We sell robot accessories from a catalogue to small workshops and labs. Many of them have one robot and four or five tools, and they still unbolt the flange for every change. I want a hand-operated tool changer in two halves, one staying on the robot and one on each tool. Customers buy extra tool halves later, so any tool half must fit any robot half and come back within 0.05 mm at the flange centre. Changing must need no tools, under five seconds to lock or release, and no more than 100 N of hand force. A careless 150 N tug on the locked handle mustn't open or damage it.

It handles 36 kg tools. Static ratings are 1,600 N pull, 300 N m bending and 465 N m torsion. Both flanges are ISO 9409-1-80-6-M8: 80 mm pitch circle, M8, 50 mm centring, 8 mm dowel. We need at least eight air lines through the joint at 6 bar, with G1/8 ports on both halves; the fittings are up to 14 mm across. Our signal module is 40 mm wide and bolts to the side of each half with two M4 screws 30 mm apart, 9 mm from the joint. Customers must also be able to add 3 mm inductive switches for "tool present" and "locked".

Please keep the added reach under 55 mm, the locked pair inside 140 mm square without fittings, and the mass under 1.4 kg, because all of it comes off the robot's payload. It works indoors at 5 to 50 °C. We expect 600 pairs a year and I'd like a pair to cost us no more than €350 to make. How and where it's made is up to you.

**Design reasoning**

## What the joint has to carry

A 36 kg tool weighs 353 N, so the ratings govern.

- **Bending:** the tool half tips about its edge, 50 mm from the centre. The lock sees 300 N m / 0.05 m = 6 kN. It can tip either way, so I load each side of the lock with 6 kN.
- **Torsion:** with locating pins 80 mm apart, each takes 465 / 0.08 = 5.8 kN.
- **Air:** nine 10 mm sockets at 6 bar push the halves apart with 9 × 47 = 424 N.

## Choosing a lock that any tool half can share

| Option | At the limits | Result |
|---|---|---|
| Six 8 mm balls | 6 kN at 45° is 1.4 kN per ball, about 3,900 MPa on flat aluminium | Every tool half needs a hardened ring; loses on cost |
| Cross bolt driven by an M10 screw | 19 mm stroke at 1.5 mm pitch is 13 turns | Too slow |
| Cross bolt driven by a crank | Same stroke in half a turn | Chosen |

The tool half carries a 25 mm high spigot with a keyhole across it. An 18 mm bolt in the robot half has two 12.5 mm waists. Open, the waists stand in the spigot's 13 mm mouth, so the halves slide together. Locked, full-diameter lands lie under the lips.

Each land follows a 35° taper, an R12 blend and a 1° ramp. The taper and blend lift the tool by up to 2 mm, and the ramp builds the clamp. Its slope of 0.017 is far below greased friction, so load cannot drive the bolt back.

The keyhole lies 0.16 mm further from the robot than the bolt's bore. Part of this takes up play; the rest bends the bolt and spreads the lips. The bolt is therefore the clamp spring, and no bolt is ground to suit a particular pair. I estimate 3.3 kN of clamp, and 1.9 to 5 kN over the tolerances, still to be tested.

## Half a turn of hand effort

The crank radius is 9.5 mm, which gives the 19 mm stroke. The link is 21 mm long. Shut, pivot, crank and bolt pin lie in line, so bolt force cannot turn the lever.

The crank moves the bolt at most 10.5 mm per radian. Against 900 N of greased drag that is 9.4 N m, or 67 N at the handle's tip, 140 mm from the pivot. Any two halves may turn out to be a tightest pair, which takes 13.3 N m. A 115 mm handle would then need 116 N, so this one is longer.

One through pin at the pivot would be simpler, but the link crosses the pivot axis as the lever opens. Two short screwed pins leave it a gap. A disc spring under the upper one presses the hub with 115 N, so the lever stays where it is left whatever the wrist's angle.

A straight handle would stick out past the size limit. This one curves along the housing wall, ends 14 mm beyond the housing and is only 10.5 mm high, so it passes 0.5 mm below 14 mm fittings centred 18 mm above the joint.

A sprung catch pin drops into the wall. A 150 N tug at the handle's tip acts 140 mm from the pivot, and the 3.5 mm nose resists it on a 62 mm arm: 150 × 140 / 62 = about 340 N. Borne at the tip, 3.2 mm out, the arm is 58.5 mm and the force 360 N, which gives 360 × 3.2 / 4.2 = 274 MPa.

## Putting the tool back in the same place

Two 6 mm pins locate the halves. Each hole may lie 0.01 mm off, so the pitches of two halves can differ by 0.04 mm. Two round pins with as little as 0.004 mm of play would bind. One is therefore a diamond, relieved along the line of the pins. The spigot only guides, and its 30° cone leads it in.

The diamond's lands are 2 mm wide and bear over about 9.7 mm. Full torsion gives 5,800 / (2 × 9.7) = 300 MPa on the hole. That is above the yield of 6082-T6, near 250 MPa, so I chose 7075-T6. Steel bodies would weigh nearly three times as much and break the mass limit.

## Nine air lines and no wires

There is room for nine channels. In each half a channel joins a radial G1/8 port, an axial M5 outlet and the coupling. Studs with piston seals enter sockets in the tool half. The flange either takes an outlet or blanks it at its O-ring. Hoses stay on the side ports, clear of the lever.

In the robot half the bolt runs under two of the flange's six screw positions, so it uses the other four. No bolt runs under the tool half's flange, which has all six M8 threads. Both halves have a female 50 mm centring, so each needs a loose disc at installation.

The side recess is 40.4 mm wide for the signal module. In the robot half two 3 mm thick tabs narrow it to 24 mm at the joint. The joint face has grooves for the two switches, and a steel target pin on the tool half shows that a tool is present.

## Making 600 pairs without special tooling

| Pieces | Material | Process | What it asks of the shape |
|---|---|---|---|
| Adapter body, master housing | Aluminium 7075-T6 | Milled from plate, hard anodised | Features reached from straight directions; fits hold over the coat |
| Lever | Aluminium 7075-T6 | Milled, anodised black | Flat underside, open slot |
| Locking bolt | Stainless 420 | Turned, hardened, form-ground | One round profile, then a fork |
| Link | Stainless 420 | Laser-cut, drilled, hardened, ground | Flat, two equal eyes |
| Pivot, crank, catch and target pins | Stainless 420 | Turned, hardened, ground | Short ground diameters |
| Sealing studs, catch knob | Stainless 303 | Turned | One chucking |
| Labels | PET | Die-cut | Flat seat |
| Catch spring | Stainless 301 | Coiled | Closed ends |

Die-cast bodies would need a die paid for by 600 pairs a year, their fits would still be machined, and common casting alloys yield below the 300 MPa at the pin hole. The cost aim settles it for milling. It also favours repeats: nine equal studs, two equal pivot pins and one label for both halves.

Locating pins, link pin, disc spring, seals and O-rings are bought.

## Assembly, and getting the bolt out again

1. Pin the link into the bolt and slide both in between the lugs.
2. Fit spring, catch pin and knob to the lever. Lay the disc spring on its hub.
3. Bring the lever in. The lower pivot pin sets its height, the upper one the braking.
4. With the lever shut, screw the crank pin in through a 5.5 mm hole in the robot face. Its cone finds the link's eye.
5. Press in studs and locating pins; fit seals, O-rings and label.
6. Press the target pin into the tool half, then fit its label and O-rings.
7. Couple and leak-test. Sliding parts are greased as they go in.

For service only the crank pin comes out, and bolt and link slide free. The robot half must come off the flange first, and the signal module off its side.

## Check against the brief

| Target | Verdict |
|---|---|
| Flanges, G1/8 ports, module | Ports met, with 15 mm spot faces; module partly: its M4 threads fit, but the robot half's tabs may foul it; flanges partly: the tool half has all six threads, but the robot half takes four of six screws, and both need loose centring discs. Would you accept four screws on the robot half, and the loose discs? How wide is the module at the joint? Past 24 mm, the tabs must go. |
| 3 mm switches | Seats provided; switching to be tested |
| 36 kg, 1,600 N pull | To be tested; the pull is below the estimated 3.3 kN clamp, which already puts 540 × 3.3 / 12 = 150 MPa in the bolt's middle waist |
| 300 N m bending | To be tested; with 6 kN on each side the middle waist sees 7.42 kN × 35 mm − 6 kN × 26 mm = 104 N m, about 540 MPa; its root notch, the lips and the fork have still to be worked out |
| 465 N m torsion | To be tested; 300 MPa at the diamond pin's hole, if evenly borne. That bends the pin with 5.8 kN × 4.85 mm = 28 N m, about 1,800 MPa, so its strength must be worked out or the pin thickened |
| 0.05 mm return | To be tested; pin play allows up to 0.024 mm for the same two halves. For different halves, the tool half's 50 mm centring still needs a position tolerance from the pin holes |
| Any half on any other | Toleranced for it; to be tested with extreme pairs |
| Eight air lines at 6 bar | Nine provided; leakage to be tested |
| Reach under 55 mm | Met, 48 mm |
| Inside 140 mm square | Met, 137 × 112 mm with knob, lug and handle |
| Under 1.4 kg | Met by estimate, 1.24 kg; the loose discs, not included, must stay under 0.16 kg together |
| No tools, under five seconds | No tools needed; time to be tested |
| Hand force up to 100 N | To be tested; 67 N at 900 N drag. The tightest pairs' 5 kN of clamp raises the drag to 900 × 5 / 3.3 = 1,360 N. It comes at the top of the ramp, where the crank still moves the bolt 9.1 mm per radian. That takes 12.4 N m, and the greased pins and the hub's brake add about 0.9 N m at a friction of 0.1, so they need 13.3 / 0.14 = 95 N at the very tip, but over 100 N if gripped less than 133 mm from the pivot. Closer bore tolerances must narrow the clamp's spread, to be measured on the tightest pairs |
| 150 N tug | Catch nose 274 MPa; to be tested |
| 5 to 50 °C | To be tested; 30 K of warming adds 18 × 13 × 10⁻⁶ × 30 = 0.007 mm of bolt play |
| €350 | Not costed, quotes are needed; milling without dies, repeated pieces and bought pins serve it |

The weak spot is the clamp's spread. At 3.3 kN the faces part at 3.3 × 50 = 165 N m at the latest, and beyond that the bolt and lips carry the load alone. That is short of 300 N m, so the gap there, and whether the seals hold, must be calculated before release; too wide a gap calls for a stiffer bolt. A loose pair may also part slightly under full pull with all air lines live. The bolt's slotted fork end carries the larger reaction and needs watching in the bending test.

design.py (build123d, millimetres) builds the pieces and their assembly, and ends with product, the parts list, where each made piece names the folder of its shop programs. Its other words: bodies: what moves as one, the first standing still; joins: how the copies of a body hold; joints: a tree, each at 0 in the pose drawn; after: joints that move first; holds_by: the pair that keeps a setting, or hand, or load; loose: taken away before the rest moves; stops: copies that meet at the end of a range; loops: pins that close a linkage; springs: their two ends; order: each copy with the way it comes from, and how far; show: about six seconds of the product at work; stands: false if it is held, hung or bolted down; mounted: what a wall, door or bench holds; comes_out: pulls right out; part_of: the larger machine; yearly: how many are made in a year; spec: the ratings, loads, sizes and flows of such a product; turn: leaves its place by turning; drives: what moves each axis; tools: tool points with their payload; tolerances: datums, sizes and fits that matter, by piece. Part 1 of 2:

FILE: design.py
"""Manual robot tool changer, size 80: the tool-side adapter and the robot-side master that locks it."""
from functools import cache
from math import acos, asin, atan2, cos, degrees, dist, radians, sin, sqrt, tan

from build123d import *


def polar(radius, angle, about=(0, 0)):
    return (about[0] + radius * cos(radians(angle)), about[1] + radius * sin(radians(angle)))


# ---- Outline of both halves
HALF_WIDTH = 50
BOW_R = 150
HORN_X = 58
CORNER_R = 8
HORN_R = 10
EDGE = 0.5
HOLE_EDGE = 0.3
RECESS_W = 40.4
ADAPTER_H = 18
MASTER_H = 30
DRILL_POINT = 140
PITCH = {2: 0.4, 3: 0.5, 4: 0.7, 5: 0.8, 8: 1.25, 10: 1.5}
TAP_DRILL = {2: 1.6, 3: 2.5, 4: 3.3, 5: 4.2, 8: 6.8, 10: 8.5}

# ---- Flanges to ISO 9409-1-80-6-M8
FLANGE_R = 40
FIXINGS = [polar(FLANGE_R, a) for a in (60, 120, 240, 300)]  # in the master, whose bolt runs under the other two
TOOL_FIXINGS = [polar(FLANGE_R, a) for a in range(0, 360, 60)]
CENTRING_D = 50  # H7 in both halves; the centring discs for robot and tool come with the installation
CENTRING_DEPTH = 6
DOWEL_AT, DOWEL_D = polar(FLANGE_R, 150), 8  # midway between two of the standard's six screws
DOWEL_DEPTH = 8
TOOL_THREAD, TOOL_CBORE_D, TOOL_CBORE_DEPTH = 8, 11, 6.8
ROBOT_CBORE_D, ROBOT_CBORE_DEPTH = 14, 10  # for M8 cap screws to ISO 4762
ROBOT_THREAD, ROBOT_THREAD_DEPTH = 10, 15  # its core passes an M8 screw

# ---- Module face and label
MODULE_Y = 15
MODULE_THREAD, MODULE_THREAD_DEPTH, MODULE_DRILL_DEPTH = 4, 7, 9.5
MODULE_FROM_FACE = 9
TAB_T, TAB_GAP, TAB_X, TAB_THREAD = 3, 24, 54, 3
POCKET_R = 3  # corners of the recess behind the tabs
LABEL_L, LABEL_W, LABEL_T = 21, 6.4, 0.8
LABEL_SEAT_DEPTH, LABEL_PLAY = 0.6, 0.3
MASTER_LABEL_Z = 5.5

# ---- Air channels 1 to 9: place of socket and stud, place of the axial outlet,
#      direction of the port, distance from the outlet to the port's spot face.
#      The flange takes or blanks each outlet at its O-ring; fittings and plugs for the ports come with the installation.
SIDE_X, SIDE_Y, CORNER_PORT = 6.8, 37, 47.5
SIDE_SPOT, CORNER_SPOT, HORN_SPOT = 8.8, 14.3, 17.3
INNER_R, INNER_PORT = 33, 138  # channel 4 makes way for the dowel hole
CHANNELS = [
    (polar(FLANGE_R, 40), polar(FLANGE_R, 40), CORNER_PORT, HORN_SPOT),
    ((SIDE_X, SIDE_Y), polar(FLANGE_R, 80), 80, SIDE_SPOT),
    ((-SIDE_X, SIDE_Y), polar(FLANGE_R, 100), 100, SIDE_SPOT),
    (polar(INNER_R, INNER_PORT), polar(INNER_R, INNER_PORT), INNER_PORT, CORNER_SPOT + FLANGE_R - INNER_R),
    (polar(38.5, 202.5), polar(FLANGE_R, 202.5), 202.5, 9.7),
    (polar(FLANGE_R, 220), polar(FLANGE_R, 220), 180 + CORNER_PORT, CORNER_SPOT),
    ((-SIDE_X, -SIDE_Y), polar(FLANGE_R, 260), 260, SIDE_SPOT),
    ((SIDE_X, -SIDE_Y), polar(FLANGE_R, 280), 280, SIDE_SPOT),
    (polar(FLANGE_R, 320), polar(FLANGE_R, 320), 360 - CORNER_PORT, HORN_SPOT),
]
PORT_D, PORT_PITCH, PORT_DRILL = 9.728, 0.907, 8.8  # G1/8 ports to ISO 16030, for fittings and plugs with up to 7 of thread
PORT_FULL_THREAD, TAP_LEAD = 8, 1.8
PORT_THREAD_DEPTH = PORT_FULL_THREAD + TAP_LEAD
PORT_RUN_OUT = 1.5
SPOT_D, SPOT_CORNER = 15, 0.5
ADAPTER_PORT_Z, MASTER_PORT_Z = 9, 18
PASSAGE_D, PASSAGE_PAST = 4, 1.5
CROSS_PASSAGE_D = 5
OUTLET_THREAD, OUTLET_THREAD_DEPTH = 5, 5.5
ORING_BORE, ORING_CORD = 6, 1.5
ORING_SEAT_D, ORING_SEAT_DEPTH = 8.8, 1.2  # 0.2 tight, so the ring stays in
OUTLETS = [at for _, at, _, _ in CHANNELS]
SOCKETS = [at for at, _, _, _ in CHANNELS]
SOCKET_D, SOCKET_DEPTH, SOCKET_LEAD = 10, 5.5, 0.7
LEAD_ANGLE = 30

# ---- Sealing stud and its piston seal
STUD_D, STUD_H, STUD_BORE = 9.7, 5, 3.5
STUD_COLLAR, STUD_GROOVE_W, STUD_GROOVE_D = 0.8, 3, 7
STUD_TIP = 1  # this chamfer clears the end of a fitting in the adapter's port
STUD_SHANK_D, STUD_SHANK_L, STUD_HOLE_DEPTH = 6, 6, 7.5
SEAL_D, SEAL_W, SEAL_FOOT, SEAL_CROWN = 10.6, 2.7, 1.6, 0.4  # squeezed by a sixth in its socket
PRESS, RUN = 0.04, 0.04  # interference and running play, on the diameter

# ---- Spigot with its keyhole; sizes of sliding faces hold over the hard coat
SPIGOT_D, SPIGOT_H, SPIGOT_BORE = CENTRING_D - RUN, 25, 30
SPIGOT_CONE, SPIGOT_ROOT_R, SPIGOT_BORE_EDGE = 4, 1, 1
RELIEF_FROM, RELIEF_TO, RELIEF_DEPTH, RELIEF_RAMP = 15.5, 20.6, 0.45, 0.8
MOUTH_W, MOUTH_EDGE = 13, 1.2
BOLT_BORE, BOLT_Z = 18, 14
RIMS, RIM_LEAD = [(SPIGOT_D, 1), (SPIGOT_BORE, -1)], 0.6  # the keyhole's outer and inner rims
# The keyhole lies DRAW lower than the bolt's bore. Part of that is the h6 bolt's play in both H7 bores, and the rest is spring:
# the bolt bends between its fork end and its end collar, and the lips spread. This clamps any adapter on any master.
DRAW = 0.16
LIP_X = (CENTRING_D + SPIGOT_BORE) / 4
MASTER_BORE_LEAD, MASTER_BORE_EDGE = SPIGOT_ROOT_R + 0.2, 0.7  # the lead-in clears the spigot's root fillet

# ---- Locating pins: the round one places the adapter, the diamond one only keeps it from turning
LOCATORS = [(-20, -22.8), (44, 25)]
LOCATOR_D, LOCATOR_PROUD = 6, 12
LOCATOR_TAPER_L, LOCATOR_TAPER, LOCATOR_TIP_R = 2, 15, 1
LOCATOR_SUNK, LOCATOR_SEAT_D = 16, 5.98  # the m6 shanks are tight in the master
LOCATOR_PLAY = 0.015  # g6 noses in the adapter's hard-coated H7 holes
DIAMOND_W, DIAMOND_FLANK = 5.3, 30  # relieved along the line of the pins, which leaves two lands 2 wide

# ---- Target pin of the presence switch
TARGET_D, TARGET_PROUD, TARGET_DOME = 8, 6, 1.3
TARGET_SEAT_D, TARGET_SUNK, TARGET_PRESS = 4.5, 7, 0.025  # H7/s6; its thin shank leaves a wall of 2.4 to socket 4
TARGET_ROOM_D, TARGET_ROOM_DEPTH = 8.4, 7

# ---- Seats of the optional switches in the master's face
GROOVE_W, GROOVE_DEPTH, GROOVE_BEND_R = 3.2, 3.5, 22
LOCK_GROOVE = [(-53, -12), (-38, 13), (-48, 38)]
PRESENCE_GROOVE = [(-42, 47), (-36.2, 21)]
CLAMP_SEATS = [(-42.7, -5), (-33.5, 32.5)]  # each opens into its groove, so that the clamp reaches the switch
CLAMP_SEAT_D, CLAMP_SEAT_DEPTH = 8, 2.5
CLAMP_THREAD, CLAMP_THREAD_DEPTH, CLAMP_DRILL_DEPTH = 3, 8, 9.5  # the first runs into the bolt's bore and takes 3 of screw
CLAMP_PEG_AT, CLAMP_PEG_D, CLAMP_PEG_DEPTH = (-33.7, 26.3), 2.5, 4

# ---- Lugs and slider crank
PIVOT = (-58, 0)
LUG_X, LUG_FROM, LUG_TO = -65, -8, 14
LUG_R, LUG_ROOT_R, LUG_GAP = 8, 5.5, 17
CRANK_R, LINK_L, LINK_W, LINK_T = 9.5, 21, 7.5, 4
SLOT_W, SLOT_RELIEF = LINK_T + 0.5, 0.45
LINK_PIN_D, LINK_PIN_L = 4, 14
FORK_SEAT_D = 3.99  # press fit of the m6 pin in hardened steel
LINK_EYE_D = LINK_PIN_D + 0.05
CRANK_AT = (PIVOT[0] + CRANK_R, 0)
BOLT_PIN_X = CRANK_AT[0] + LINK_L
CRANK_POCKET_X, CRANK_POCKET_FROM, CRANK_POCKET_TO, CRANK_POCKET_R = -43.5, -11.5, 10.5, 2.5
LEVER_SWING = 180

# ---- Screwed pins of pivot and crank, with sockets for keys to ISO 2936
PIVOT_THREAD, PIVOT_KEY = 6, 3
PIVOT_PITCH, PIVOT_THREAD_L, PIVOT_JOURNAL_L = 0.75, 6.3, 4.3
CRANK_THREAD, CRANK_PITCH, CRANK_THREAD_L, CRANK_KEY = 5, 0.5, 4.5, 2.5
CRANK_JOURNAL_L, CRANK_TIP, CRANK_FLOOR = 9.2, 1, 1  # its cone finds the link's eye, and seats on the floor of its hole
CRANK_ACCESS_D = 5.5  # through the robot face, over the crank of the shut lever
JOURNAL_D, JOURNAL_TIP, SHOULDER_EDGE, KEY_DEPTH, KEY_DRILL_DEPTH = 4, 0.5, 0.2, 2, 2.5

# ---- Disc spring DIN 2093 B 8 under the upper pivot pin's shoulder. It presses the hub onto the lower pin's shoulder with 115 N,
#      which brakes the lever with about 80 N mm, against 30 of its weight: it stays open in any position of the wrist.
DISC_D, DISC_BORE, DISC_T, DISC_FREE, DISC_FITTED = 8, 4.2, 0.3, 0.55, 0.37
DISC_SEAT_D, DISC_SEAT_DEPTH = 8.2, 0.5

# ---- Locking bolt; x as it lies in the master when locked. Each land follows a draw taper, a blend that lifts the tool
#      by up to 2 mm, and a ramp of 1 degree that builds the clamp as the crank nears dead centre.
BOLT_D, WAIST_D, SHOULDER_D = BOLT_BORE - RUN, 12.5, 16.8
BOLT_FROM, BOLT_TO, FORK_FLOOR, FORK_ROOT_R = -33, 49.5, -23, 0.5
LAND_TO, CLAMP_RAMP_L, CLAMP_RAMP = -19.5, 6, 1
TAPER, BLEND_R, WAIST_ROOT_R = 35, 12, 1
WAIST_TO, SHOULDER_L, SHOULDER_R, EASE_TO = 6, 1.3, 1, 12
WAIST_PITCH = 37.5  # to the second waist, so that both tapers meet their lips together

# ---- Lever; x and y as it lies in the master when shut
HANDLE_H = MASTER_PORT_Z - SPOT_D / 2  # it stays under the ports' spot faces
HUB_H, LEVER_EDGE_R = 15, 1.5
HUB_R, NOSE_R, LUG_CLEAR_R = 5, 4, 14.6
HUB_HEEL = [(-63, -10), (-58.5, -16)]
ELBOW, HANDLE_CROWN, HANDLE_BEND = (-50.5, -49.3), (3, -58.4), (44.5, -52.9)
HANDLE_TIP = (71.8, -53)  # 140 from the pivot, for the tightest pairs
NECK_CROWN = (-55.5, -32)
TIP_T, TIP_R, HEEL_R, THROAT_R, ELBOW_R = 4.8, 2, 6, 4.5, 7
NECK_GAP, REST_ANGLE = 0.9, 281.5
NECK_CHANNEL, RAMP_TOP_R, RAMP_FOOT_R = CHANNELS[4], 4, 8  # the ramp curves round a fitting in port 5

# ---- Catch; heights run outward from the housing's wall
CATCH_ANGLE, CATCH_Z = 280, HANDLE_H / 2
CATCH_D, CATCH_BITE, CATCH_TRAVEL = 3.5, 3.5, 4  # the nose stands 1.5 diameters from the coupling face
CATCH_HOLE_D, CATCH_HOLE_DEPTH, CATCH_EDGE = 3.9, 4, 0.4
CATCH_GUIDE_D, CATCH_GUIDE_DEPTH, CATCH_DRILL_D, CATCH_BORE_DEPTH = 5, 6, 4.8, 7.5
CATCH_FLANGE_FROM, CATCH_FLANGE_TO = 0.1, 1.3  # the pin's flange runs in the guide and carries the spring
STEM_D, STEM_THREAD_L, STEM_RELIEF_D, STEM_RELIEF_L = 3, 2.8, 1.4, 0.9  # the stem runs in the guide's floor
CATCH_THREAD, KNOB_THREAD_DEPTH, KNOB_DRILL_DEPTH = 2, 3.4, 4
KNOB_SEAT, KNOB_SEAT_D = 8.5, 8
KNOB_D, KNOB_H, KNOB_RIM = 9.5, 4.8, 0.8
KNOB_COLLAR_D, KNOB_COLLAR_H, KNOB_NECK_D, KNOB_NECK_H = 7.6, 1.2, 6.4, 0.8
SPRING_D, SPRING_WIRE, SPRING_COILS, SPRING_FREE = 4.5, 0.3, 3, 9
SPRING_FITTED = CATCH_BORE_DEPTH - CATCH_FLANGE_TO
CATCH_STOP, CATCH_STOP_D = CATCH_BORE_DEPTH - CATCH_TRAVEL, 3.6  # this shoulder meets the guide's floor

# ---- Zones of position, from the coupling face and the two locating holes; they let any adapter fit any master
BORE_ZONE, SPIGOT_ZONE, STUD_ZONE = 0.02, 0.025, 0.1

# ---- Static ratings in N and N m; a hand's full force, and the greased bolt's greatest drag: ramps and friction at full clamp
RATED_PULL, RATED_BENDING, RATED_TORSION = 1600, 300, 465
HAND_FORCE, BOLT_DRAG = 150, 900

TILT, MASTER_BACK, MASTER_UP = 75, 20.3, 76.8
ORING_PROUD = ORING_CORD - ORING_SEAT_DEPTH

SPIGOT_TOP = ADAPTER_H + SPIGOT_H
KEYHOLE_Z = ADAPTER_H + BOLT_Z - DRAW
HUB_BOTTOM, HUB_TOP = BOLT_Z - HUB_H / 2, BOLT_Z + HUB_H / 2
PIVOT_SHOULDER = HUB_H / 2 - DISC_SEAT_DEPTH + DISC_FITTED
PIN_LINE = degrees(atan2(LOCATORS[1][1] - LOCATORS[0][1], LOCATORS[1][0] - LOCATORS[0][0]))
FRONT_BOW = (0, BOW_R - HALF_WIDTH)
ON_BASE = (Align.CENTER, Align.CENTER, Align.MIN)


# ---------------------------------------------------------------- shared features

def wall_plane(angle, radius, z, about=(0, 0)):
    """A plane on a side wall: its z points out of the wall, its y up."""
    return Plane((*polar(radius, angle, about), z), x_dir=(*polar(1, angle + 90), 0), z_dir=(*polar(1, angle), 0))


CATCH_PLANE = wall_plane(CATCH_ANGLE, BOW_R, CATCH_Z, FRONT_BOW)
ADAPTER_LABEL_PLANE = wall_plane(180, HALF_WIDTH - LABEL_SEAT_DEPTH, ADAPTER_H / 2)
MASTER_LABEL_PLANE = wall_plane(90, HALF_WIDTH - LABEL_SEAT_DEPTH, MASTER_LABEL_Z)


def from_above(points, z):
    return [Location((x, y, z)) for x, y in points]


def from_below(points, z=0):
    return [Location((x, y, z), (180, 0, 0)) for x, y in points]


def point_length(d):
    return d / 2 / tan(radians(DRILL_POINT / 2))


def turned(profile):
    """The solid of a profile of (radius, z) about Z."""
    with BuildPart() as solid:
        with BuildSketch(Plane.XZ):
            with BuildLine():
                Polyline(*profile, close=True)
            make_face()
        revolve(axis=Axis.Z)
    return solid.part


def stepped_hole(*steps, edge=HOLE_EDGE, edge_angle=45, pointed=False):
    """The room of a hole that runs down from z = 0 in steps of (diameter, depth), with a chamfered mouth."""
    mouth = steps[0][0] / 2 + edge * tan(radians(edge_angle))
    profile, top = [(0, 0), (mouth, 0)] if edge else [(0, 0)], edge
    for d, depth in steps:
        profile += [(d / 2, -top), (d / 2, -depth)]
        top = depth
    return turned([*profile, (0, -top - pointed * point_length(steps[-1][0]))])


def sink(room, places):
    """Cuts a hole's room out of the piece being built, at each place."""
    add([place * room for place in places], mode=Mode.SUBTRACT)


def corners_at(sketch, *points):
    return [sketch.vertices().sort_by_distance((x, y, 0))[0] for x, y in points]


@cache
def plate_outline():
    """A square with three bowed sides and a straight one for the module."""
    with BuildSketch() as outline:
        with Locations((HORN_X, 0)):
            Rectangle(BOW_R, BOW_R, align=(Align.MAX, Align.CENTER))
        for angle in (0, 90, 270):
            with Locations(polar(BOW_R - HALF_WIDTH, angle)):
                Circle(BOW_R, mode=Mode.INTERSECT)
        fillet(outline.vertices().group_by(Axis.X)[0], CORNER_R)
        fillet(outline.vertices().group_by(Axis.X)[-1], HORN_R)
    return outline.sketch


@cache
def master_outline():
    """The plate's outline with the lever's lug."""
    with BuildSketch() as outline:
        add(plate_outline())
        with Locations((LUG_X, LUG_FROM)):
            Rectangle(-LUG_X, LUG_TO - LUG_FROM, align=(Align.MIN, Align.MIN))
        fillet(corners_at(outline, (LUG_X, LUG_FROM), (LUG_X, LUG_TO)), LUG_R)
        fillet(corners_at(outline, (-HALF_WIDTH, LUG_FROM), (-HALF_WIDTH, LUG_TO)), LUG_ROOT_R)
    return outline.sketch


def notched(outline, width):
    """An outline with a notch down to the module face."""
    with BuildSketch(mode=Mode.PRIVATE) as plate:
        add(outline)
        with Locations((HORN_X, 0)):
            Rectangle(2 * (HORN_X - HALF_WIDTH), width, mode=Mode.SUBTRACT)
    return plate.sketch


def port_plane(channel, z):
    """The spot face of a channel's port."""
    _, outlet, direction, spot = channel
    return wall_plane(direction, spot, z, outlet)


def port_depths(channel):
    """Depth of a port's tap drill under the spot face, and of the narrow passage on to a socket that lies further in."""
    to_socket = round(-port_plane(channel, 0).to_local_coords(Vector(channel[0])).Z, 1)
    if to_socket <= HORN_SPOT:
        return max(to_socket, PORT_THREAD_DEPTH + PORT_RUN_OUT), None
    return PORT_THREAD_DEPTH + PORT_RUN_OUT, to_socket + PASSAGE_PAST


def cut_ports(z):
    """Nine radial G1/8 ports in their spot faces."""
    with BuildPart(mode=Mode.PRIVATE) as spot_face:
        Cylinder(SPOT_D / 2, 2 * SPOT_D, align=ON_BASE)
        fillet(spot_face.edges().sort_by(Axis.Z)[0], SPOT_CORNER)
    for channel in CHANNELS:
        place = port_plane(channel, z).location
        drilled, passage = port_depths(channel)
        sink(spot_face.part, [place])
        sink(stepped_hole((PORT_D, PORT_THREAD_DEPTH), (PORT_DRILL, drilled), edge=0, pointed=True), [place])
        if passage:
            sink(stepped_hole((CROSS_PASSAGE_D, passage), edge=0, pointed=True), [place])


def outlet_hole(to_port):
    """An axial M5 outlet under its O-ring's seat."""
    return stepped_hole((ORING_SEAT_D, ORING_SEAT_DEPTH), (OUTLET_THREAD, OUTLET_THREAD_DEPTH),
                        (TAP_DRILL[OUTLET_THREAD], to_port), edge=0, pointed=True)


def cut_module_holes(z):
    room = stepped_hole((MODULE_THREAD, MODULE_THREAD_DEPTH), (TAP_DRILL[MODULE_THREAD], MODULE_DRILL_DEPTH), pointed=True)
    sink(room, [wall_plane(0, HALF_WIDTH, z, (0, y)).location for y in (-MODULE_Y, MODULE_Y)])


def label_seat():
    with BuildSketch(mode=Mode.PRIVATE) as seat:
        SlotOverall(LABEL_L + LABEL_PLAY, LABEL_W + LABEL_PLAY)
    return seat.sketch


# ---------------------------------------------------------------- adapter

def rim_lead(wall_d, way, turn, r):
    """The point at radius r on the lead-in of a keyhole rim, turn degrees from its lowest point. The rim lies on the +X half
    of the spigot's wall of that diameter, and opens toward way along X."""
    rim = sqrt(wall_d ** 2 - (BOLT_BORE * sin(radians(turn))) ** 2) / 2
    x = rim + way * ((r - BOLT_BORE / 2) / tan(radians(LEAD_ANGLE)) - RIM_LEAD)
    return Vector(x, r * sin(radians(turn)), KEYHOLE_Z - r * cos(radians(turn)))


def rim_room(wall_d, way):
    """What that lead-in takes away, from lip to lip."""
    sections = []
    for turn in range(-150, 151, 15):
        inner, outer = (rim_lead(wall_d, way, turn, BOLT_BORE / 2 + side * 1.5 * RIM_LEAD) for side in (-0.5, 1))
        sections.append(Face(Wire.make_polygon([inner, outer, (outer.X, inner.Y, inner.Z)])))
    with BuildPart(mode=Mode.PRIVATE) as room:
        loft(sections)
    return room.part


def make_adapter_body():
    r, face = SPIGOT_D / 2, ADAPTER_H
    with BuildPart() as body:
        # Plate with the module recess
        extrude(notched(plate_outline(), RECESS_W), amount=face)
        chamfer(body.edges().filter_by(Plane.XY), EDGE)

        # Spigot: root fillet, main land, relief band, short land, lead-in cone
        with BuildSketch(Plane.XZ) as spigot:
            Polygon((0, face - 1), (r + 2, face - 1), (r + 2, face), (r, face), (r, face + RELIEF_FROM),
                    (r - RELIEF_DEPTH, face + RELIEF_FROM + RELIEF_RAMP), (r - RELIEF_DEPTH, face + RELIEF_TO - RELIEF_RAMP),
                    (r, face + RELIEF_TO), (r, SPIGOT_TOP - SPIGOT_CONE),
                    (r - SPIGOT_CONE * tan(radians(LEAD_ANGLE)), SPIGOT_TOP), (0, SPIGOT_TOP), align=None)
            fillet(corners_at(spigot, (r, face)), SPIGOT_ROOT_R)
        revolve(axis=Axis.Z)
        sink(stepped_hole((SPIGOT_BORE, SPIGOT_TOP), edge=SPIGOT_BORE_EDGE), from_above([(0, 0)], SPIGOT_TOP))

        # Keyhole: the cross bore, its chamfered mouth, and the lead-ins of its four rims
        with BuildSketch(Plane.YZ):
            with Locations((0, KEYHOLE_Z)):
                Circle(BOLT_BORE / 2)
                Rectangle(MOUTH_W, SPIGOT_TOP - KEYHOLE_Z, align=(Align.CENTER, Align.MIN))
            with Locations((0, SPIGOT_TOP - MOUTH_EDGE / 2)):
                Trapezoid(MOUTH_W + 2 * MOUTH_EDGE, MOUTH_EDGE, 45, rotation=180)
        extrude(amount=r + 1, both=True, mode=Mode.SUBTRACT)
        for wall_d, way in RIMS:
            sink(rim_room(wall_d, way), PolarLocations(0, 2))

        # Coupling face
        sink(stepped_hole((TOOL_CBORE_D, TOOL_CBORE_DEPTH)), from_above(TOOL_FIXINGS, face))
        sink(stepped_hole((LOCATOR_D, face)), from_above(LOCATORS, face) + from_below(LOCATORS))
        sink(stepped_hole((TARGET_SEAT_D, face)), from_above([DOWEL_AT], face))

        # Tool face to ISO 9409-1-80-6-M8
        sink(stepped_hole((CENTRING_D, CENTRING_DEPTH), edge=EDGE), from_below([(0, 0)]))
        sink(stepped_hole((TOOL_THREAD, face)), from_below(TOOL_FIXINGS))
        sink(stepped_hole((DOWEL_D, DOWEL_DEPTH)), from_below([DOWEL_AT]))

        # Air channels: socket, radial port and axial outlet
        sink(stepped_hole((SOCKET_D, SOCKET_DEPTH), (PASSAGE_D, face - ADAPTER_PORT_Z + PASSAGE_PAST),
                          edge=SOCKET_LEAD, edge_angle=LEAD_ANGLE, pointed=True), from_above(SOCKETS, face))
        cut_ports(ADAPTER_PORT_Z)
        sink(outlet_hole(ADAPTER_PORT_Z), from_below(OUTLETS))

        cut_module_holes(face - MODULE_FROM_FACE)
        extrude(ADAPTER_LABEL_PLANE * label_seat(), amount=1, mode=Mode.SUBTRACT)
    return body.part


def target_pin_profile():
    """(radius, z) from the shank's tip to the dome's rim; the shoulder is z = 0."""
    shank, r = (TARGET_SEAT_D + TARGET_PRESS) / 2, TARGET_D / 2
    return [(shank - HOLE_EDGE, -TARGET_SUNK), (shank, HOLE_EDGE - TARGET_SUNK), (shank, 0),
            (r - HOLE_EDGE, 0), (r, HOLE_EDGE), (r, TARGET_PROUD - TARGET_DOME)]


def make_target_pin():
    with BuildPart() as pin:
        with BuildSketch(Plane.XZ):
            with BuildLine():
                side = Polyline((0, TARGET_PROUD), (0, -TARGET_SUNK), *target_pin_profile())
                TangentArc(side @ 0, side @ 1, tangent=(1, 0))
            make_face()
        revolve(axis=Axis.Z)
    return pin.part


def make_label():
    with BuildPart() as label:
        with BuildSketch():
            SlotOverall(LABEL_L, LABEL_W)
        extrude(amount=LABEL_T)
    return label.part


# ---------------------------------------------------------------- master

def groove_lines():
    """Centre lines of the grooves for the lock switch and the presence switch."""
    with BuildLine(mode=Mode.PRIVATE) as lock:
        FilletPolyline(*LOCK_GROOVE, radius=GROOVE_BEND_R)
    with BuildLine(mode=Mode.PRIVATE) as presence:
        Line(*PRESENCE_GROOVE)
    return lock.wire(), presence.wire()


def make_master_housing():
    with BuildPart() as housing:
        # Plate with lug, and the notch between the module's tabs
        extrude(notched(master_outline(), TAB_GAP), amount=MASTER_H)

        # Module recess above the tabs
        with BuildSketch(Plane.YZ.offset(HALF_WIDTH)):
            with Locations((0, TAB_T + MASTER_H)):
                RectangleRounded(RECESS_W, 2 * MASTER_H, POCKET_R)
        extrude(amount=HORN_X - HALF_WIDTH, mode=Mode.SUBTRACT)
        rims = housing.faces().sort_by(Axis.Z)
        chamfer(rims[0].edges() + rims[-1].edges(), EDGE)
        sink(stepped_hole((TAB_THREAD, TAB_T), edge=0), from_below([(TAB_X, -MODULE_Y), (TAB_X, MODULE_Y)]))
        cut_module_holes(MODULE_FROM_FACE)

        # Gap between the lugs, down to the bowed wall
        with BuildSketch(Plane.XY.offset(BOLT_Z - LUG_GAP / 2)):
            with Locations((LUG_X, 0)):
                Rectangle(2 * (CRANK_POCKET_X - LUG_X), HALF_WIDTH)
            add(plate_outline(), mode=Mode.SUBTRACT)
        extrude(amount=LUG_GAP, mode=Mode.SUBTRACT)

        # Room for the crank
        with BuildSketch(Plane.YZ.offset(CRANK_POCKET_X)):
            with Locations(((CRANK_POCKET_FROM + CRANK_POCKET_TO) / 2, BOLT_Z)):
                RectangleRounded(CRANK_POCKET_TO - CRANK_POCKET_FROM, LUG_GAP, CRANK_POCKET_R)
        extrude(amount=LUG_X - CRANK_POCKET_X, mode=Mode.SUBTRACT)

        # Threads of the pivot pins, which are set against the disc spring and kept by thread locker
        sink(stepped_hole((PIVOT_THREAD, BOLT_Z)), from_below([PIVOT]) + from_above([PIVOT], MASTER_H))

        # Way in for the crank pin and its key
        sink(stepped_hole((CRANK_ACCESS_D, BOLT_Z)), from_above([CRANK_AT], MASTER_H))

        # The hole that the catch drops into
        sink(stepped_hole((CATCH_HOLE_D, CATCH_HOLE_DEPTH), edge=0), [CATCH_PLANE.location])

        # Bores of spigot and bolt; the latter runs on between the lugs
        sink(stepped_hole((CENTRING_D, MASTER_H), edge=MASTER_BORE_LEAD), from_below([(0, 0)]))
        sink(stepped_hole((CENTRING_D, MASTER_H), edge=MASTER_BORE_EDGE), from_above([(0, 0)], MASTER_H))
        with BuildSketch(Plane.YZ.offset(HORN_X)):
            with Locations((0, BOLT_Z)):
                Circle(BOLT_BORE / 2)
        extrude(amount=LUG_X - HORN_X - 1, mode=Mode.SUBTRACT)

        # Robot face to ISO 9409-1-80-6-M8; the 5 of bore above the spigot's tip take the centring disc
        sink(stepped_hole((ROBOT_CBORE_D, ROBOT_CBORE_DEPTH), (TAP_DRILL[ROBOT_THREAD], MASTER_H), edge=0), from_below(FIXINGS))
        sink(stepped_hole((ROBOT_THREAD, ROBOT_THREAD_DEPTH)), from_above(FIXINGS, MASTER_H))
        sink(stepped_hole((DOWEL_D, DOWEL_DEPTH)), from_above([DOWEL_AT], MASTER_H))

        # Coupling face: pin holes, room for the target pin, seats of the switches
        sink(stepped_hole((LOCATOR_SEAT_D, LOCATOR_SUNK), (LOCATOR_D - 0.2, LOCATOR_SUNK + 1), pointed=True), from_below(LOCATORS))
        sink(stepped_hole((TARGET_ROOM_D, TARGET_ROOM_DEPTH), edge=0), from_below([DOWEL_AT]))
        with BuildSketch():
            for line in groove_lines():
                SlotArc(line, GROOVE_W)
        extrude(amount=GROOVE_DEPTH, mode=Mode.SUBTRACT)
        sink(stepped_hole((CLAMP_SEAT_D, CLAMP_SEAT_DEPTH), (CLAMP_THREAD, CLAMP_THREAD_DEPTH),
                          (TAP_DRILL[CLAMP_THREAD], CLAMP_DRILL_DEPTH), edge=0, pointed=True), from_below(CLAMP_SEATS))
        sink(stepped_hole((CLAMP_PEG_D, CLAMP_PEG_DEPTH), edge=0, pointed=True), from_below([CLAMP_PEG_AT]))

        # Air channels: stud hole, radial port and axial outlet
        sink(stepped_hole((STUD_SHANK_D, STUD_HOLE_DEPTH - 1), (STUD_SHANK_D - 0.2, STUD_HOLE_DEPTH), pointed=True), from_below(SOCKETS))
        sink(stepped_hole((PASSAGE_D, MASTER_PORT_Z + PASSAGE_PAST), edge=0, pointed=True), from_below(SOCKETS))
        cut_ports(MASTER_PORT_Z)
        sink(outlet_hole(MASTER_H - MASTER_PORT_Z), from_above(OUTLETS, MASTER_H))

        extrude(MASTER_LABEL_PLANE * label_seat(), amount=1, mode=Mode.SUBTRACT)
    return housing.part


@cache
def lever_outline():
    """Hub and crank nose, the neck round the housing's corner, and the handle that lies on its wall."""
    nose_turn = degrees(acos((HUB_R - NOSE_R) / CRANK_R))
    hub_top, nose_top = polar(HUB_R, nose_turn, PIVOT), polar(NOSE_R, nose_turn, CRANK_AT)
    hub_back = polar(HUB_R, 180, PIVOT)
    tip_inside, rest = (HANDLE_TIP[0], HANDLE_TIP[1] + TIP_T), polar(BOW_R, REST_ANGLE, FRONT_BOW)
    with BuildSketch(mode=Mode.PRIVATE) as housing:
        with Locations(FRONT_BOW):
            Circle(BOW_R)
        with Locations((BOW_R - HALF_WIDTH - NECK_GAP, 0)):
            Circle(BOW_R, mode=Mode.INTERSECT)
        fillet(corners_at(housing, (-HALF_WIDTH, -HALF_WIDTH)), CORNER_R)
    with BuildSketch() as outline:
        with BuildLine():
            RadiusArc(hub_top, hub_back, -HUB_R)
            Polyline(hub_back, *HUB_HEEL)
            ThreePointArc(HUB_HEEL[1], NECK_CROWN, ELBOW)
            ThreePointArc(ELBOW, HANDLE_CROWN, HANDLE_BEND)
            Polyline(HANDLE_BEND, HANDLE_TIP, tip_inside, rest, nose_top, hub_top)
        make_face()
        add(housing.sketch, mode=Mode.SUBTRACT)
        Polygon(PIVOT, CRANK_AT, nose_top, hub_top, align=None)
        with Locations(CRANK_AT):
            Circle(NOSE_R)
        fillet(corners_at(outline, (-HALF_WIDTH, -NOSE_R)), THROAT_R)
        fillet(corners_at(outline, *HUB_HEEL), HEEL_R)
        fillet(corners_at(outline, ELBOW, HANDLE_BEND, rest), ELBOW_R)
        fillet(corners_at(outline, HANDLE_TIP, tip_inside), TIP_R)
    return outline.sketch


def ramp_points():
    """(distance across the axis of port 5, z) of the top, the turning point and the foot of the S-curve from the hub down to the handle."""
    turn = acos(1 - (HUB_TOP - HANDLE_H) / (RAMP_TOP_R + RAMP_FOOT_R))
    return [(-(RAMP_TOP_R + RAMP_FOOT_R) * sin(turn), HUB_TOP), (-RAMP_FOOT_R * sin(turn), HANDLE_H + RAMP_FOOT_R * (1 - cos(turn))), (0, HANDLE_H)]


def make_lever():
    top, turn, foot = ramp_points()
    with BuildPart() as lever:
        extrude(lever_outline(), amount=HUB_TOP, dir=(0, 0, 1))

        # The handle is cranked down to clear fittings 15 across in the air ports
        with BuildSketch(port_plane(NECK_CHANNEL, 0)):
            with BuildLine():
                RadiusArc(top, turn, RAMP_TOP_R)
                RadiusArc(turn, foot, -RAMP_FOOT_R)
                Polyline(foot, (BOW_R, HANDLE_H), (BOW_R, MASTER_H), (top[0], MASTER_H), top)
            make_face()
        extrude(amount=BOW_R, both=True, mode=Mode.SUBTRACT)
        flanks = lever.faces().filter_by(lambda f: abs(f.normal_at().Z) < 0.01)
        fillet([e for e in flanks.edges() if abs(e.tangent_at(0.5).Z) < 0.99], LEVER_EDGE_R)

        # Step that swings round the lower lug
        with Locations(PIVOT):
            Cylinder(LUG_CLEAR_R, HUB_BOTTOM, align=ON_BASE, mode=Mode.SUBTRACT)

        # Slot for the link: behind the pivot its floor is the open stop, ahead of it the floor falls clear of the link's eye
        with BuildSketch(Plane.XY.offset(BOLT_Z)):
            with Locations((PIVOT[0], -LINK_W / 2)):
                Polygon((-CRANK_R, 0), (0, 0), (2 * CRANK_R, -2 * SLOT_RELIEF), (2 * CRANK_R, LINK_L), (-CRANK_R, LINK_L), align=None)
        extrude(amount=SLOT_W / 2, both=True, mode=Mode.SUBTRACT)

        # Pivot bore under the disc spring's seat; thread and blind bore of the crank pin
        sink(stepped_hole((DISC_SEAT_D, DISC_SEAT_DEPTH), (JOURNAL_D, HUB_H), edge=0), from_above([PIVOT], HUB_TOP))
        sink(stepped_hole((CRANK_THREAD, HUB_H / 2), (JOURNAL_D, HUB_H - CRANK_FLOOR - 0.5), (JOURNAL_D - 0.2, HUB_H - CRANK_FLOOR), edge=0),
             from_above([CRANK_AT], HUB_TOP))

        # Catch: guide bore from inside, hole for the stem, seat for the knob
        with Locations(CATCH_PLANE.location):
            Cylinder(CATCH_GUIDE_D / 2, 2 * CATCH_GUIDE_DEPTH, mode=Mode.SUBTRACT)
            Cylinder(CATCH_DRILL_D / 2, CATCH_BORE_DEPTH, align=ON_BASE, mode=Mode.SUBTRACT)
            Cylinder(STEM_D / 2, KNOB_SEAT, align=ON_BASE, mode=Mode.SUBTRACT)
        with Locations(CATCH_PLANE.offset(KNOB_SEAT).location):
            Cylinder(KNOB_SEAT_D / 2, KNOB_H, align=ON_BASE, mode=Mode.SUBTRACT)
    return lever.part


@cache
def bolt_section():
    """Half the bolt's section, from the fork to the end collar. It bears in the housing only at these two ends."""
    r, waist = BOLT_D / 2, WAIST_D / 2
    ramp = CLAMP_RAMP_L + BLEND_R * tan(radians(TAPER - CLAMP_RAMP) / 2)
    knee_x, knee_r = LAND_TO + ramp, r - ramp * tan(radians(CLAMP_RAMP))
    draw = [(LAND_TO, r), (knee_x, knee_r), (knee_x + (knee_r - waist) / tan(radians(TAPER)), waist), (WAIST_TO, waist)]
    first, second = draw, [(x + WAIST_PITCH, radius) for x, radius in draw]
    shoulder = (WAIST_TO + SHOULDER_L, SHOULDER_D / 2)
    with BuildSketch() as section:
        with BuildLine():
            Polyline((BOLT_FROM, 0), (BOLT_FROM, r - EDGE), (BOLT_FROM + EDGE, r), *first, shoulder, (EASE_TO, r), *second,
                     (WAIST_PITCH + WAIST_TO + SHOULDER_L, r), (BOLT_TO - EDGE, r), (BOLT_TO, r - EDGE), (BOLT_TO, 0), close=True)
        make_face()
        fillet(corners_at(section, first[1], second[1]), BLEND_R)
        fillet(corners_at(section, *first[2:], *second[2:]), WAIST_ROOT_R)
        fillet(corners_at(section, shoulder), SHOULDER_R)
    return section.sketch


def make_locking_bolt():
    with BuildPart() as bolt:
        revolve(bolt_section(), axis=Axis.X)
        # Fork for the link
        with BuildSketch(Plane.XZ):
            with Locations((FORK_FLOOR, 0)):
                RectangleRounded(BOLT_BORE, SLOT_W, FORK_ROOT_R, align=(Align.MAX, Align.CENTER))
        extrude(amount=BOLT_BORE, both=True, mode=Mode.SUBTRACT)
        with Locations((BOLT_PIN_X, 0, 0)):
            Hole(FORK_SEAT_D / 2)
    return bolt.part


def make_link():
    with BuildPart() as link:
        with BuildSketch():
            SlotCenterToCenter(LINK_L, LINK_W)
            with GridLocations(LINK_L, 0, 2, 1):
                Circle(LINK_EYE_D / 2, mode=Mode.SUBTRACT)
        extrude(amount=LINK_T)
    return link.part


def screwed_pin_profile(thread, thread_l, journal_l, tip):
    """(radius, z) from the journal's tip to the socket end; the shoulder is z = 0."""
    j, r = (JOURNAL_D - RUN) / 2, thread / 2
    return [(j - tip * tan(radians(LEAD_ANGLE)), -journal_l), (j, tip - journal_l), (j, 0), (r - SHOULDER_EDGE, 0), (r, SHOULDER_EDGE),
            (r, thread_l - HOLE_EDGE), (r - HOLE_EDGE, thread_l)]


def screwed_pin(thread, thread_l, journal_l, tip, key):
    with BuildPart() as pin:
        add(turned([(0, -journal_l), *screwed_pin_profile(thread, thread_l, journal_l, tip), (0, thread_l)]))
        sink(stepped_hole((key, KEY_DRILL_DEPTH), edge=0, pointed=True), from_above([(0, 0)], thread_l))
        with BuildSketch(Plane.XY.offset(thread_l)):
            RegularPolygon((key + RUN) / 2, 6, major_radius=False)
        extrude(amount=-KEY_DEPTH, mode=Mode.SUBTRACT)
    return pin.part


def make_pivot_pin():
    return screwed_pin(PIVOT_THREAD, PIVOT_THREAD_L, PIVOT_JOURNAL_L, JOURNAL_TIP, PIVOT_KEY)


def make_crank_pin():
    return screwed_pin(CRANK_THREAD, CRANK_THREAD_L, CRANK_JOURNAL_L, CRANK_TIP, CRANK_KEY)


def catch_pin_profile():
    """(radius, z) from the thread's tip to the flange's underside: thread, stem, the shoulder that ends the pull, and flange."""
    thread, stem, flange, tip = CATCH_THREAD / 2, (STEM_D - RUN) / 2, (CATCH_GUIDE_D - RUN) / 2, KNOB_SEAT + STEM_THREAD_L
    return [(thread - SHOULDER_EDGE, tip), (thread, tip - SHOULDER_EDGE), (thread, KNOB_SEAT), (stem, KNOB_SEAT), (stem, CATCH_STOP),
            (CATCH_STOP_D / 2, CATCH_STOP), (CATCH_STOP_D / 2, CATCH_FLANGE_TO), (flange - SHOULDER_EDGE, CATCH_FLANGE_TO),
            (flange, CATCH_FLANGE_TO - SHOULDER_EDGE), (flange, CATCH_FLANGE_FROM)]


def make_catch_pin():
    with BuildPart() as pin:
        add(turned([(0, KNOB_SEAT + STEM_THREAD_L), *catch_pin_profile(), (0, CATCH_FLANGE_FROM)]))
        # Nose
        with BuildSketch(Plane.XY.offset(-CATCH_BITE)):
            Circle(CATCH_D / 2)
        extrude(amount=CATCH_BITE + CATCH_FLANGE_FROM)
        chamfer(pin.edges().sort_by(Axis.Z)[0], CATCH_EDGE)
        # Relief of the thread
        with BuildSketch(Plane.XY.offset(KNOB_SEAT)):
            Circle(STEM_D / 2)
            Circle(STEM_RELIEF_D / 2, mode=Mode.SUBTRACT)
        extrude(amount=STEM_RELIEF_L, mode=Mode.SUBTRACT)
    return pin.part


def make_catch_knob():
    neck, top = KNOB_SEAT + KNOB_COLLAR_H, KNOB_SEAT + KNOB_H
    with BuildPart() as knob:
        # Collar, neck and the cone that the fingers pull on
        add(turned([(0, KNOB_SEAT), (KNOB_COLLAR_D / 2, KNOB_SEAT), (KNOB_COLLAR_D / 2, neck), (KNOB_NECK_D / 2, neck),
                    (KNOB_NECK_D / 2, neck + KNOB_NECK_H), (KNOB_D / 2, top - KNOB_RIM), (KNOB_D / 2, top), (0, top)]))
        chamfer(knob.edges().sort_by(Axis.Z)[-1], HOLE_EDGE)
        # Blind thread for the pin's stem
        sink(stepped_hole((CATCH_THREAD, KNOB_THREAD_DEPTH), (TAP_DRILL[CATCH_THREAD], KNOB_DRILL_DEPTH), edge=0), from_below([(0, 0)], KNOB_SEAT))
    return knob.part


def make_catch_spring():
    with BuildPart() as spring:
        Cylinder(SPRING_D / 2, SPRING_FITTED, align=ON_BASE)
        Hole(SPRING_D / 2 - SPRING_WIRE)
    return spring.part


def make_sealing_stud():
    with BuildPart() as stud:
        Cylinder((STUD_SHANK_D + PRESS) / 2, STUD_SHANK_L, align=ON_BASE)
        with Locations((0, 0, -STUD_H)):
            Cylinder(STUD_D / 2, STUD_H, align=ON_BASE)
        ends = stud.edges().filter_by(GeomType.CIRCLE).sort_by(Axis.Z)
        chamfer(ends[-1], HOLE_EDGE)
        chamfer(stud.edges().sort_by(Axis.Z)[0], STUD_TIP)
        with BuildSketch(Plane.XY.offset(-STUD_COLLAR)):
            Circle(STUD_D)
            Circle(STUD_GROOVE_D / 2, mode=Mode.SUBTRACT)
        extrude(amount=-STUD_GROOVE_W, mode=Mode.SUBTRACT)
        Hole(STUD_BORE / 2)
    return stud.part


# ---------------------------------------------------------------- bought parts

def make_stud_seal():
    foot, lip = STUD_GROOVE_D / 2, SEAL_D / 2 - SEAL_CROWN
    with BuildPart() as seal:
        with BuildSketch(Plane.XZ):
            with BuildLine():
                Polyline((lip, SEAL_W / 2), (foot, SEAL_FOOT / 2), (foot, -SEAL_FOOT / 2), (lip, -SEAL_W / 2))
                ThreePointArc((lip, -SEAL_W / 2), (SEAL_D / 2, 0), (lip, SEAL_W / 2))
            make_face()
        revolve(axis=Axis.Z)
    return seal.part


def make_outlet_ring():
    with BuildPart() as ring:
        Torus((ORING_BORE + ORING_CORD) / 2, ORING_CORD / 2)
    return ring.part


def make_disc_spring():
    with BuildPart() as disc:
        add(turned([(DISC_BORE / 2, DISC_FITTED), (DISC_BORE / 2, DISC_FITTED - DISC_T), (DISC_D / 2, 0), (DISC_D / 2, DISC_T)]))
    return disc.part


def make_locating_pin():
    shank, nose = LOCATOR_D / 2, (LOCATOR_D - LOCATOR_PLAY) / 2
    with BuildPart() as pin:
        add(turned([(0, -LOCATOR_PROUD), (nose - LOCATOR_TAPER_L * tan(radians(LOCATOR_TAPER)), -LOCATOR_PROUD),
                    (nose, LOCATOR_TAPER_L - LOCATOR_PROUD), (nose, 0), (shank, 0),
                    (shank, LOCATOR_SUNK - EDGE), (shank - EDGE, LOCATOR_SUNK), (0, LOCATOR_SUNK)]))
        fillet(pin.edges().sort_by(Axis.Z)[0], LOCATOR_TIP_R)
    return pin.part


def make_diamond_pin():
    with BuildPart() as pin:
        add(make_locating_pin())
        with BuildSketch(Plane.XY.offset(-HOLE_EDGE)):
            Circle(LOCATOR_D)
            across, along = DIAMOND_W / 2, DIAMOND_W / 2 / tan(radians(DIAMOND_FLANK))
            Polygon((across, 0), (0, along), (-across, 0), (0, -along), align=None, mode=Mode.SUBTRACT)
        extrude(amount=-LOCATOR_PROUD, mode=Mode.SUBTRACT)
    return pin.part


def make_link_pin():
    with BuildPart() as pin:
        Cylinder(LINK_PIN_D / 2, LINK_PIN_L, align=ON_BASE)
        chamfer(pin.edges().filter_by(GeomType.CIRCLE), LINK_PIN_D / 10)
    return pin.part


# ---------------------------------------------------------------- assembly

ADAPTER = Location((0, 0, ORING_PROUD))
FACE_Z = ORING_PROUD + ADAPTER_H
MASTER = Location((0, MASTER_BACK, FACE_Z + MASTER_UP), (-TILT, 0, 0))
CATCH = MASTER * CATCH_PLANE.location
RING_SUNK = ORING_SEAT_DEPTH - ORING_CORD / 2

# The operator swings the adapter up into line with the master, then pushes it home
SWING_Y = 36
SWING_UP = MASTER_UP - (SWING_Y - (SWING_Y - MASTER_BACK) * cos(radians(TILT))) / sin(radians(TILT))
INSERTION = SWING_UP - (SWING_Y - MASTER_BACK) * sin(radians(TILT)) + (MASTER_UP - SWING_UP) * cos(radians(TILT))


def point_in(frame, x, y, z):
    return list((frame * Location((x, y, z))).position)


def way_in(frame, x, y, z):
    return list((frame * Location((x, y, z))).position - frame.position)


def copies(name, first, last):
    return [f"{name}-{n}" for n in range(first, last + 1)]

if __name__ == "__main__":
    label, ring, stud, seal = make_label(), make_outlet_ring(), make_sealing_stud(), make_stud_seal()
    pivot_pin = make_pivot_pin()
    assembly = Compound(children=[
        ADAPTER * make_adapter_body(),  # Adapter body-1
        ADAPTER * Location((*DOWEL_AT, ADAPTER_H)) * make_target_pin(),  # Target pin-1
        ADAPTER * ADAPTER_LABEL_PLANE.location * label,  # Label-1
        *[ADAPTER * place * ring for place in from_above(OUTLETS, RING_SUNK)],  # Outlet ring
        MASTER * make_master_housing(),  # Master housing-1
        MASTER * MASTER_LABEL_PLANE.location * label,  # Label-2
        *[MASTER * place * ring for place in from_above(OUTLETS, MASTER_H - RING_SUNK)],  # Outlet ring
        *[MASTER * place * stud for place in from_above(SOCKETS, 0)],  # Sealing stud
        *[MASTER * place * seal for place in from_above(SOCKETS, -STUD_COLLAR - STUD_GROOVE_W / 2)],  # Stud seal
        MASTER * Location((*LOCATORS[0], 0)) * make_locating_pin(),  # Locating pin-1
        MASTER * Location((*LOCATORS[1], 0), (0, 0, PIN_LINE)) * make_diamond_pin(),  # Diamond pin-1
        MASTER * Location((*PIVOT, BOLT_Z + PIVOT_SHOULDER)) * pivot_pin,  # Pivot pin-1
        MASTER * Location((*PIVOT, HUB_BOTTOM), (180, 0, 0)) * pivot_pin,  # Pivot pin-2
        MASTER * make_lever(),  # Lever-1
        MASTER * Location((*PIVOT, HUB_TOP - DISC_SEAT_DEPTH)) * make_disc_spring(),  # Disc spring-1
        MASTER * Location((*CRANK_AT, HUB_BOTTOM + CRANK_FLOOR + CRANK_JOURNAL_L)) * make_crank_pin(),  # Crank pin-1
        MASTER * Location((BOLT_PIN_X - LINK_L / 2, 0, BOLT_Z - LINK_T / 2)) * make_link(),  # Link-1
        MASTER * Location((BOLT_PIN_X, 0, BOLT_Z - LINK_PIN_L / 2)) * make_link_pin(),  # Link pin-1
        MASTER * Location((0, 0, BOLT_Z)) * make_locking_bolt(),  # Locking bolt-1
        CATCH * make_catch_pin(),  # Catch pin-1
        CATCH * make_catch_knob(),  # Catch knob-1
        CATCH * Location((0, 0, CATCH_FLANGE_TO)) * make_catch_spring(),  # Catch spring-1
    ])

UP, DOWN = way_in(MASTER, 0, 0, 1), way_in(MASTER, 0, 0, -1)
PULL, PUSH = way_in(CATCH, 0, 0, 1), way_in(CATCH, 0, 0, -1)
HARD_COAT = "#9a8d6c anodised aluminium"
COUNT = len(CHANNELS)
PINS = ["Locating pin-1", "Diamond pin-1"]

product = {
    "name": "Manual robot tool changer, size 80: adapter with its master",
    "yearly": 600,
    "pieces": {
        "Adapter body": {"folder": "adapter_body", "material": "aluminium 7075-T6", "finish": HARD_COAT},
        "Target pin": {"folder": "target_pin", "material": "stainless steel 420", "finish": "stainless steel"},
        "Label": {"folder": "label", "material": "PET", "finish": "#123f6b plastic"},
        "Master housing": {"folder": "master_housing", "material": "aluminium 7075-T6", "finish": HARD_COAT,
                           "threads": [{"male": False, "d": PIVOT_THREAD, "pitch": PIVOT_PITCH, "from": [*PIVOT, a], "to": [*PIVOT, b]}
                                       for a, b in ((0, BOLT_Z - LUG_GAP / 2), (MASTER_H, BOLT_Z + LUG_GAP / 2))]},
        "Sealing stud": {"folder": "sealing_stud", "material": "stainless steel 303", "finish": "stainless steel"},
        "Locking bolt": {"folder": "locking_bolt", "material": "stainless steel 420", "finish": "stainless steel"},
        "Link": {"folder": "link", "material": "stainless steel 420", "finish": "stainless steel"},
        "Lever": {"folder": "lever", "material": "aluminium 7075-T6", "finish": "#26262a anodised aluminium",
                  "threads": [{"male": False, "d": CRANK_THREAD, "pitch": CRANK_PITCH, "from": [*CRANK_AT, HUB_TOP], "to": [*CRANK_AT, BOLT_Z + SLOT_W / 2]}]},
        "Pivot pin": {"folder": "pivot_pin", "material": "stainless steel 420", "finish": "stainless steel",
                      "threads": [{"male": True, "d": PIVOT_THREAD, "pitch": PIVOT_PITCH, "from": [0, 0, PIVOT_THREAD_L], "to": [0, 0, 0]}]},
        "Crank pin": {"folder": "crank_pin", "material": "stainless steel 420", "finish": "stainless steel",
                      "threads": [{"male": True, "d": CRANK_THREAD, "pitch": CRANK_PITCH, "from": [0, 0, CRANK_THREAD_L], "to": [0, 0, 0]}]},
        "Catch pin": {"folder": "catch_pin", "material": "stainless steel 420", "finish": "stainless steel",
                      "threads": [{"male": True, "d": CATCH_THREAD, "pitch": PITCH[CATCH_THREAD],
                                   "from": [0, 0, KNOB_SEAT + STEM_RELIEF_L], "to": [0, 0, KNOB_SEAT + STEM_THREAD_L]}]},
        "Catch knob": {"folder": "catch_knob", "material": "stainless steel 303", "finish": "stainless steel",
                       "threads": [{"male": False, "d": CATCH_THREAD, "pitch": PITCH[CATCH_THREAD],
                                    "from": [0, 0, KNOB_SEAT], "to": [0, 0, KNOB_SEAT + KNOB_THREAD_DEPTH]}]},
        "Catch spring": {"folder": "catch_spring", "material": "stainless spring steel 301", "finish": "stainless steel"},
        "Stud seal": {"bought": "pneumatic piston seal 10 x 7 x 2.7 NBR", "material": "rubber NBR", "finish": "black rubber", "grams": 0.1},
        "Outlet ring": {"bought": f"ORING {ORING_BORE}x{ORING_CORD}", "material": "rubber NBR"},
        **{name: {"bought": f"hardened locating pin, {form}, nose {LOCATOR_D} g6 x {LOCATOR_PROUD}, shank {LOCATOR_D} m6 x {LOCATOR_SUNK}",
                  "material": "bearing steel 100Cr6", "finish": "steel", "grams": grams}
           for name, form, grams in (("Locating pin", "round", 6.1), ("Diamond pin", "diamond", 5.5))},
        "Disc spring": {"bought": f"disc spring DIN 2093 B {DISC_D} x {DISC_BORE} x {DISC_T}, free height {DISC_FREE}",
                        "material": "stainless spring steel 301", "finish": "stainless steel", "grams": 0.09},
        "Link pin": {"bought": f"hardened dowel pin ISO 8734 {LINK_PIN_D} x {LINK_PIN_L}", "material": "bearing steel 100Cr6", "finish": "steel", "grams": 1.4},
    },
    "bodies": {
        "master": ["Master housing-1", "Label-2", *copies("Outlet ring", COUNT + 1, 2 * COUNT), *copies("Sealing stud", 1, COUNT),
                   *copies("Stud seal", 1, COUNT), *PINS, *copies("Pivot pin", 1, 2)],
        "adapter": ["Adapter body-1", "Target pin-1", "Label-1", *copies("Outlet ring", 1, COUNT)],
        "lever": ["Lever-1", "Crank pin-1", "Catch spring-1", "Disc spring-1"],
        "link": ["Link-1"],
        "bolt": ["Locking bolt-1", "Link pin-1"],
        "catch": ["Catch pin-1", "Catch knob-1"],
    },
    "joins": [
        ["Target pin-1", "Adapter body-1", "press"],
        ["Label-1", "Adapter body-1", "glue"],
        ["Label-2", "Master housing-1", "glue"],
        *[[copy, "Master housing-1", "press"] for copy in copies("Sealing stud", 1, COUNT) + PINS],
        # The O-rings are pushed into their tight seats by a finger, and the flanges then shut them in
        *[[copy, "Adapter body-1", "press"] for copy in copies("Outlet ring", 1, COUNT)],
        *[[copy, "Master housing-1", "press"] for copy in copies("Outlet ring", COUNT + 1, 2 * COUNT)],
        # Medium-strength thread locker
        *[[copy, "Master housing-1", "glue"] for copy in copies("Pivot pin", 1, 2)],
        ["Catch knob-1", "Catch pin-1", "glue"],
        ["Crank pin-1", "Lever-1", "glue"],
        ["Link pin-1", "Locking bolt-1", "press"],
    ],
    "joints": [
        {"name": "couple", "type": "turn-slide", "on": "master", "moves": "adapter", "at": [0, SWING_Y, FACE_Z + SWING_UP],
         "axis": UP, "about": [-1, 0, 0], "range": {"slide": [0, INSERTION], "turn": [0, TILT]}, "comes_out": True, "loose": True,
         "after": {"catch": CATCH_TRAVEL, "lever": LEVER_SWING, "couple.turn": TILT}, "holds_by": ["Locking bolt-1", "Adapter body-1"]},
        {"name": "lever", "type": "hinge", "on": "master", "moves": "lever", "at": point_in(MASTER, *PIVOT, BOLT_Z), "axis": DOWN,
         "range": [0, LEVER_SWING], "after": {"catch": CATCH_TRAVEL}, "holds_by": ["Catch pin-1", "Master housing-1"]},
        {"name": "catch", "type": "slide", "on": "lever", "moves": "catch", "at": point_in(CATCH, 0, 0, KNOB_SEAT / 2), "axis": PULL, "range": [0, CATCH_TRAVEL]},
        {"name": "bolt", "type": "slide", "on": "master", "moves": "bolt", "at": point_in(MASTER, 0, 0, BOLT_Z), "axis": [-1, 0, 0], "range": [0, 2 * CRANK_R]},
        {"name": "link", "type": "hinge", "on": "bolt", "moves": "link", "at": point_in(MASTER, BOLT_PIN_X, 0, BOLT_Z), "axis": UP,
         "range": [0, degrees(asin(CRANK_R / LINK_L))]},
    ],
    "loops": [{"between": ["link", "lever"], "at": point_in(MASTER, *CRANK_AT, BOLT_Z), "axis": UP}],
    "stops": [
        {"joint": "couple.slide", "at": INSERTION, "between": ["Master housing-1", "Adapter body-1"]},
        {"joint": "lever", "at": 0, "between": ["Lever-1", "Master housing-1"]},
        {"joint": "lever", "at": LEVER_SWING, "between": ["Lever-1", "Link-1"]},
        {"joint": "catch", "at": 0, "between": ["Catch knob-1", "Lever-1"]},
        {"joint": "catch", "at": CATCH_TRAVEL, "between": ["Catch pin-1", "Lever-1"]},
    ],
    "springs": [{"copy": "Catch spring-1", "from": ["catch", point_in(CATCH, 0, 0, CATCH_FLANGE_TO)], "to": ["lever", point_in(CATCH, 0, 0, CATCH_BORE_DEPTH)]}],
    "order": [
        {"group": "bolt", "steps": [
            {"put": ["Locking bolt-1"]},
            {"put": ["Link-1"], "from": [-1, 0, 0], "travel": 20},
            {"put": ["Link pin-1"], "from": UP, "travel": 25},
        ]},
        {"group": "lever", "steps": [
            {"put": ["Lever-1"]},
            {"put": ["Catch spring-1"], "from": PUSH, "travel": 20},
            {"put": ["Catch pin-1"], "from": PUSH, "travel": 20},
            {"put": ["Catch knob-1"], "from": PULL, "travel": 20},
            # The greased disc spring lies in its seat on top of the hub, and the upper lug then shuts it in
            {"put": ["Disc spring-1"], "from": UP, "travel": 10},
        ]},
        {"put": ["Master housing-1"]},
        {"put": ["@bolt"], "from": [-1, 0, 0], "travel": 120},
        {"put": ["@lever"], "path": [way_in(CATCH, 0, 0, CATCH_TRAVEL), way_in(MASTER, -60, -18, 0)]},
        # The lower pin sets the hub's height, and the upper one the disc spring's force
        {"put": ["Pivot pin-2"], "from": DOWN, "travel": 20},
        {"put": ["Pivot pin-1"], "from": UP, "travel": 20},
        # The catch holds the lever shut, and the slot's floor keeps the link's eye within reach of the pin's cone
        {"put": ["Crank pin-1"], "from": UP, "travel": 30},
        {"put": copies("Sealing stud", 1, COUNT), "from": DOWN, "travel": 20},
        {"put": PINS, "from": DOWN, "travel": 25},
        {"put": copies("Stud seal", 1, COUNT), "from": DOWN, "travel": 10},  # each is stretched over its stud's tip
        {"put": ["Label-2"], "from": way_in(MASTER, 0, 1, 0), "travel": 10},
        {"put": copies("Outlet ring", COUNT + 1, 2 * COUNT), "from": UP, "travel": 10},
        {"group": "adapter", "steps": [
            {"put": ["Adapter body-1"]},
            {"put": ["Target pin-1"], "from": [0, 0, 1], "travel": 30},
            {"put": ["Label-1"], "from": [-1, 0, 0], "travel": 10},
            {"put": copies("Outlet ring", 1, COUNT), "from": [0, 0, -1], "travel": 10},
        ]},
        {"put": ["@adapter"], "from": [0, -1, 0], "travel": 100},
    ],
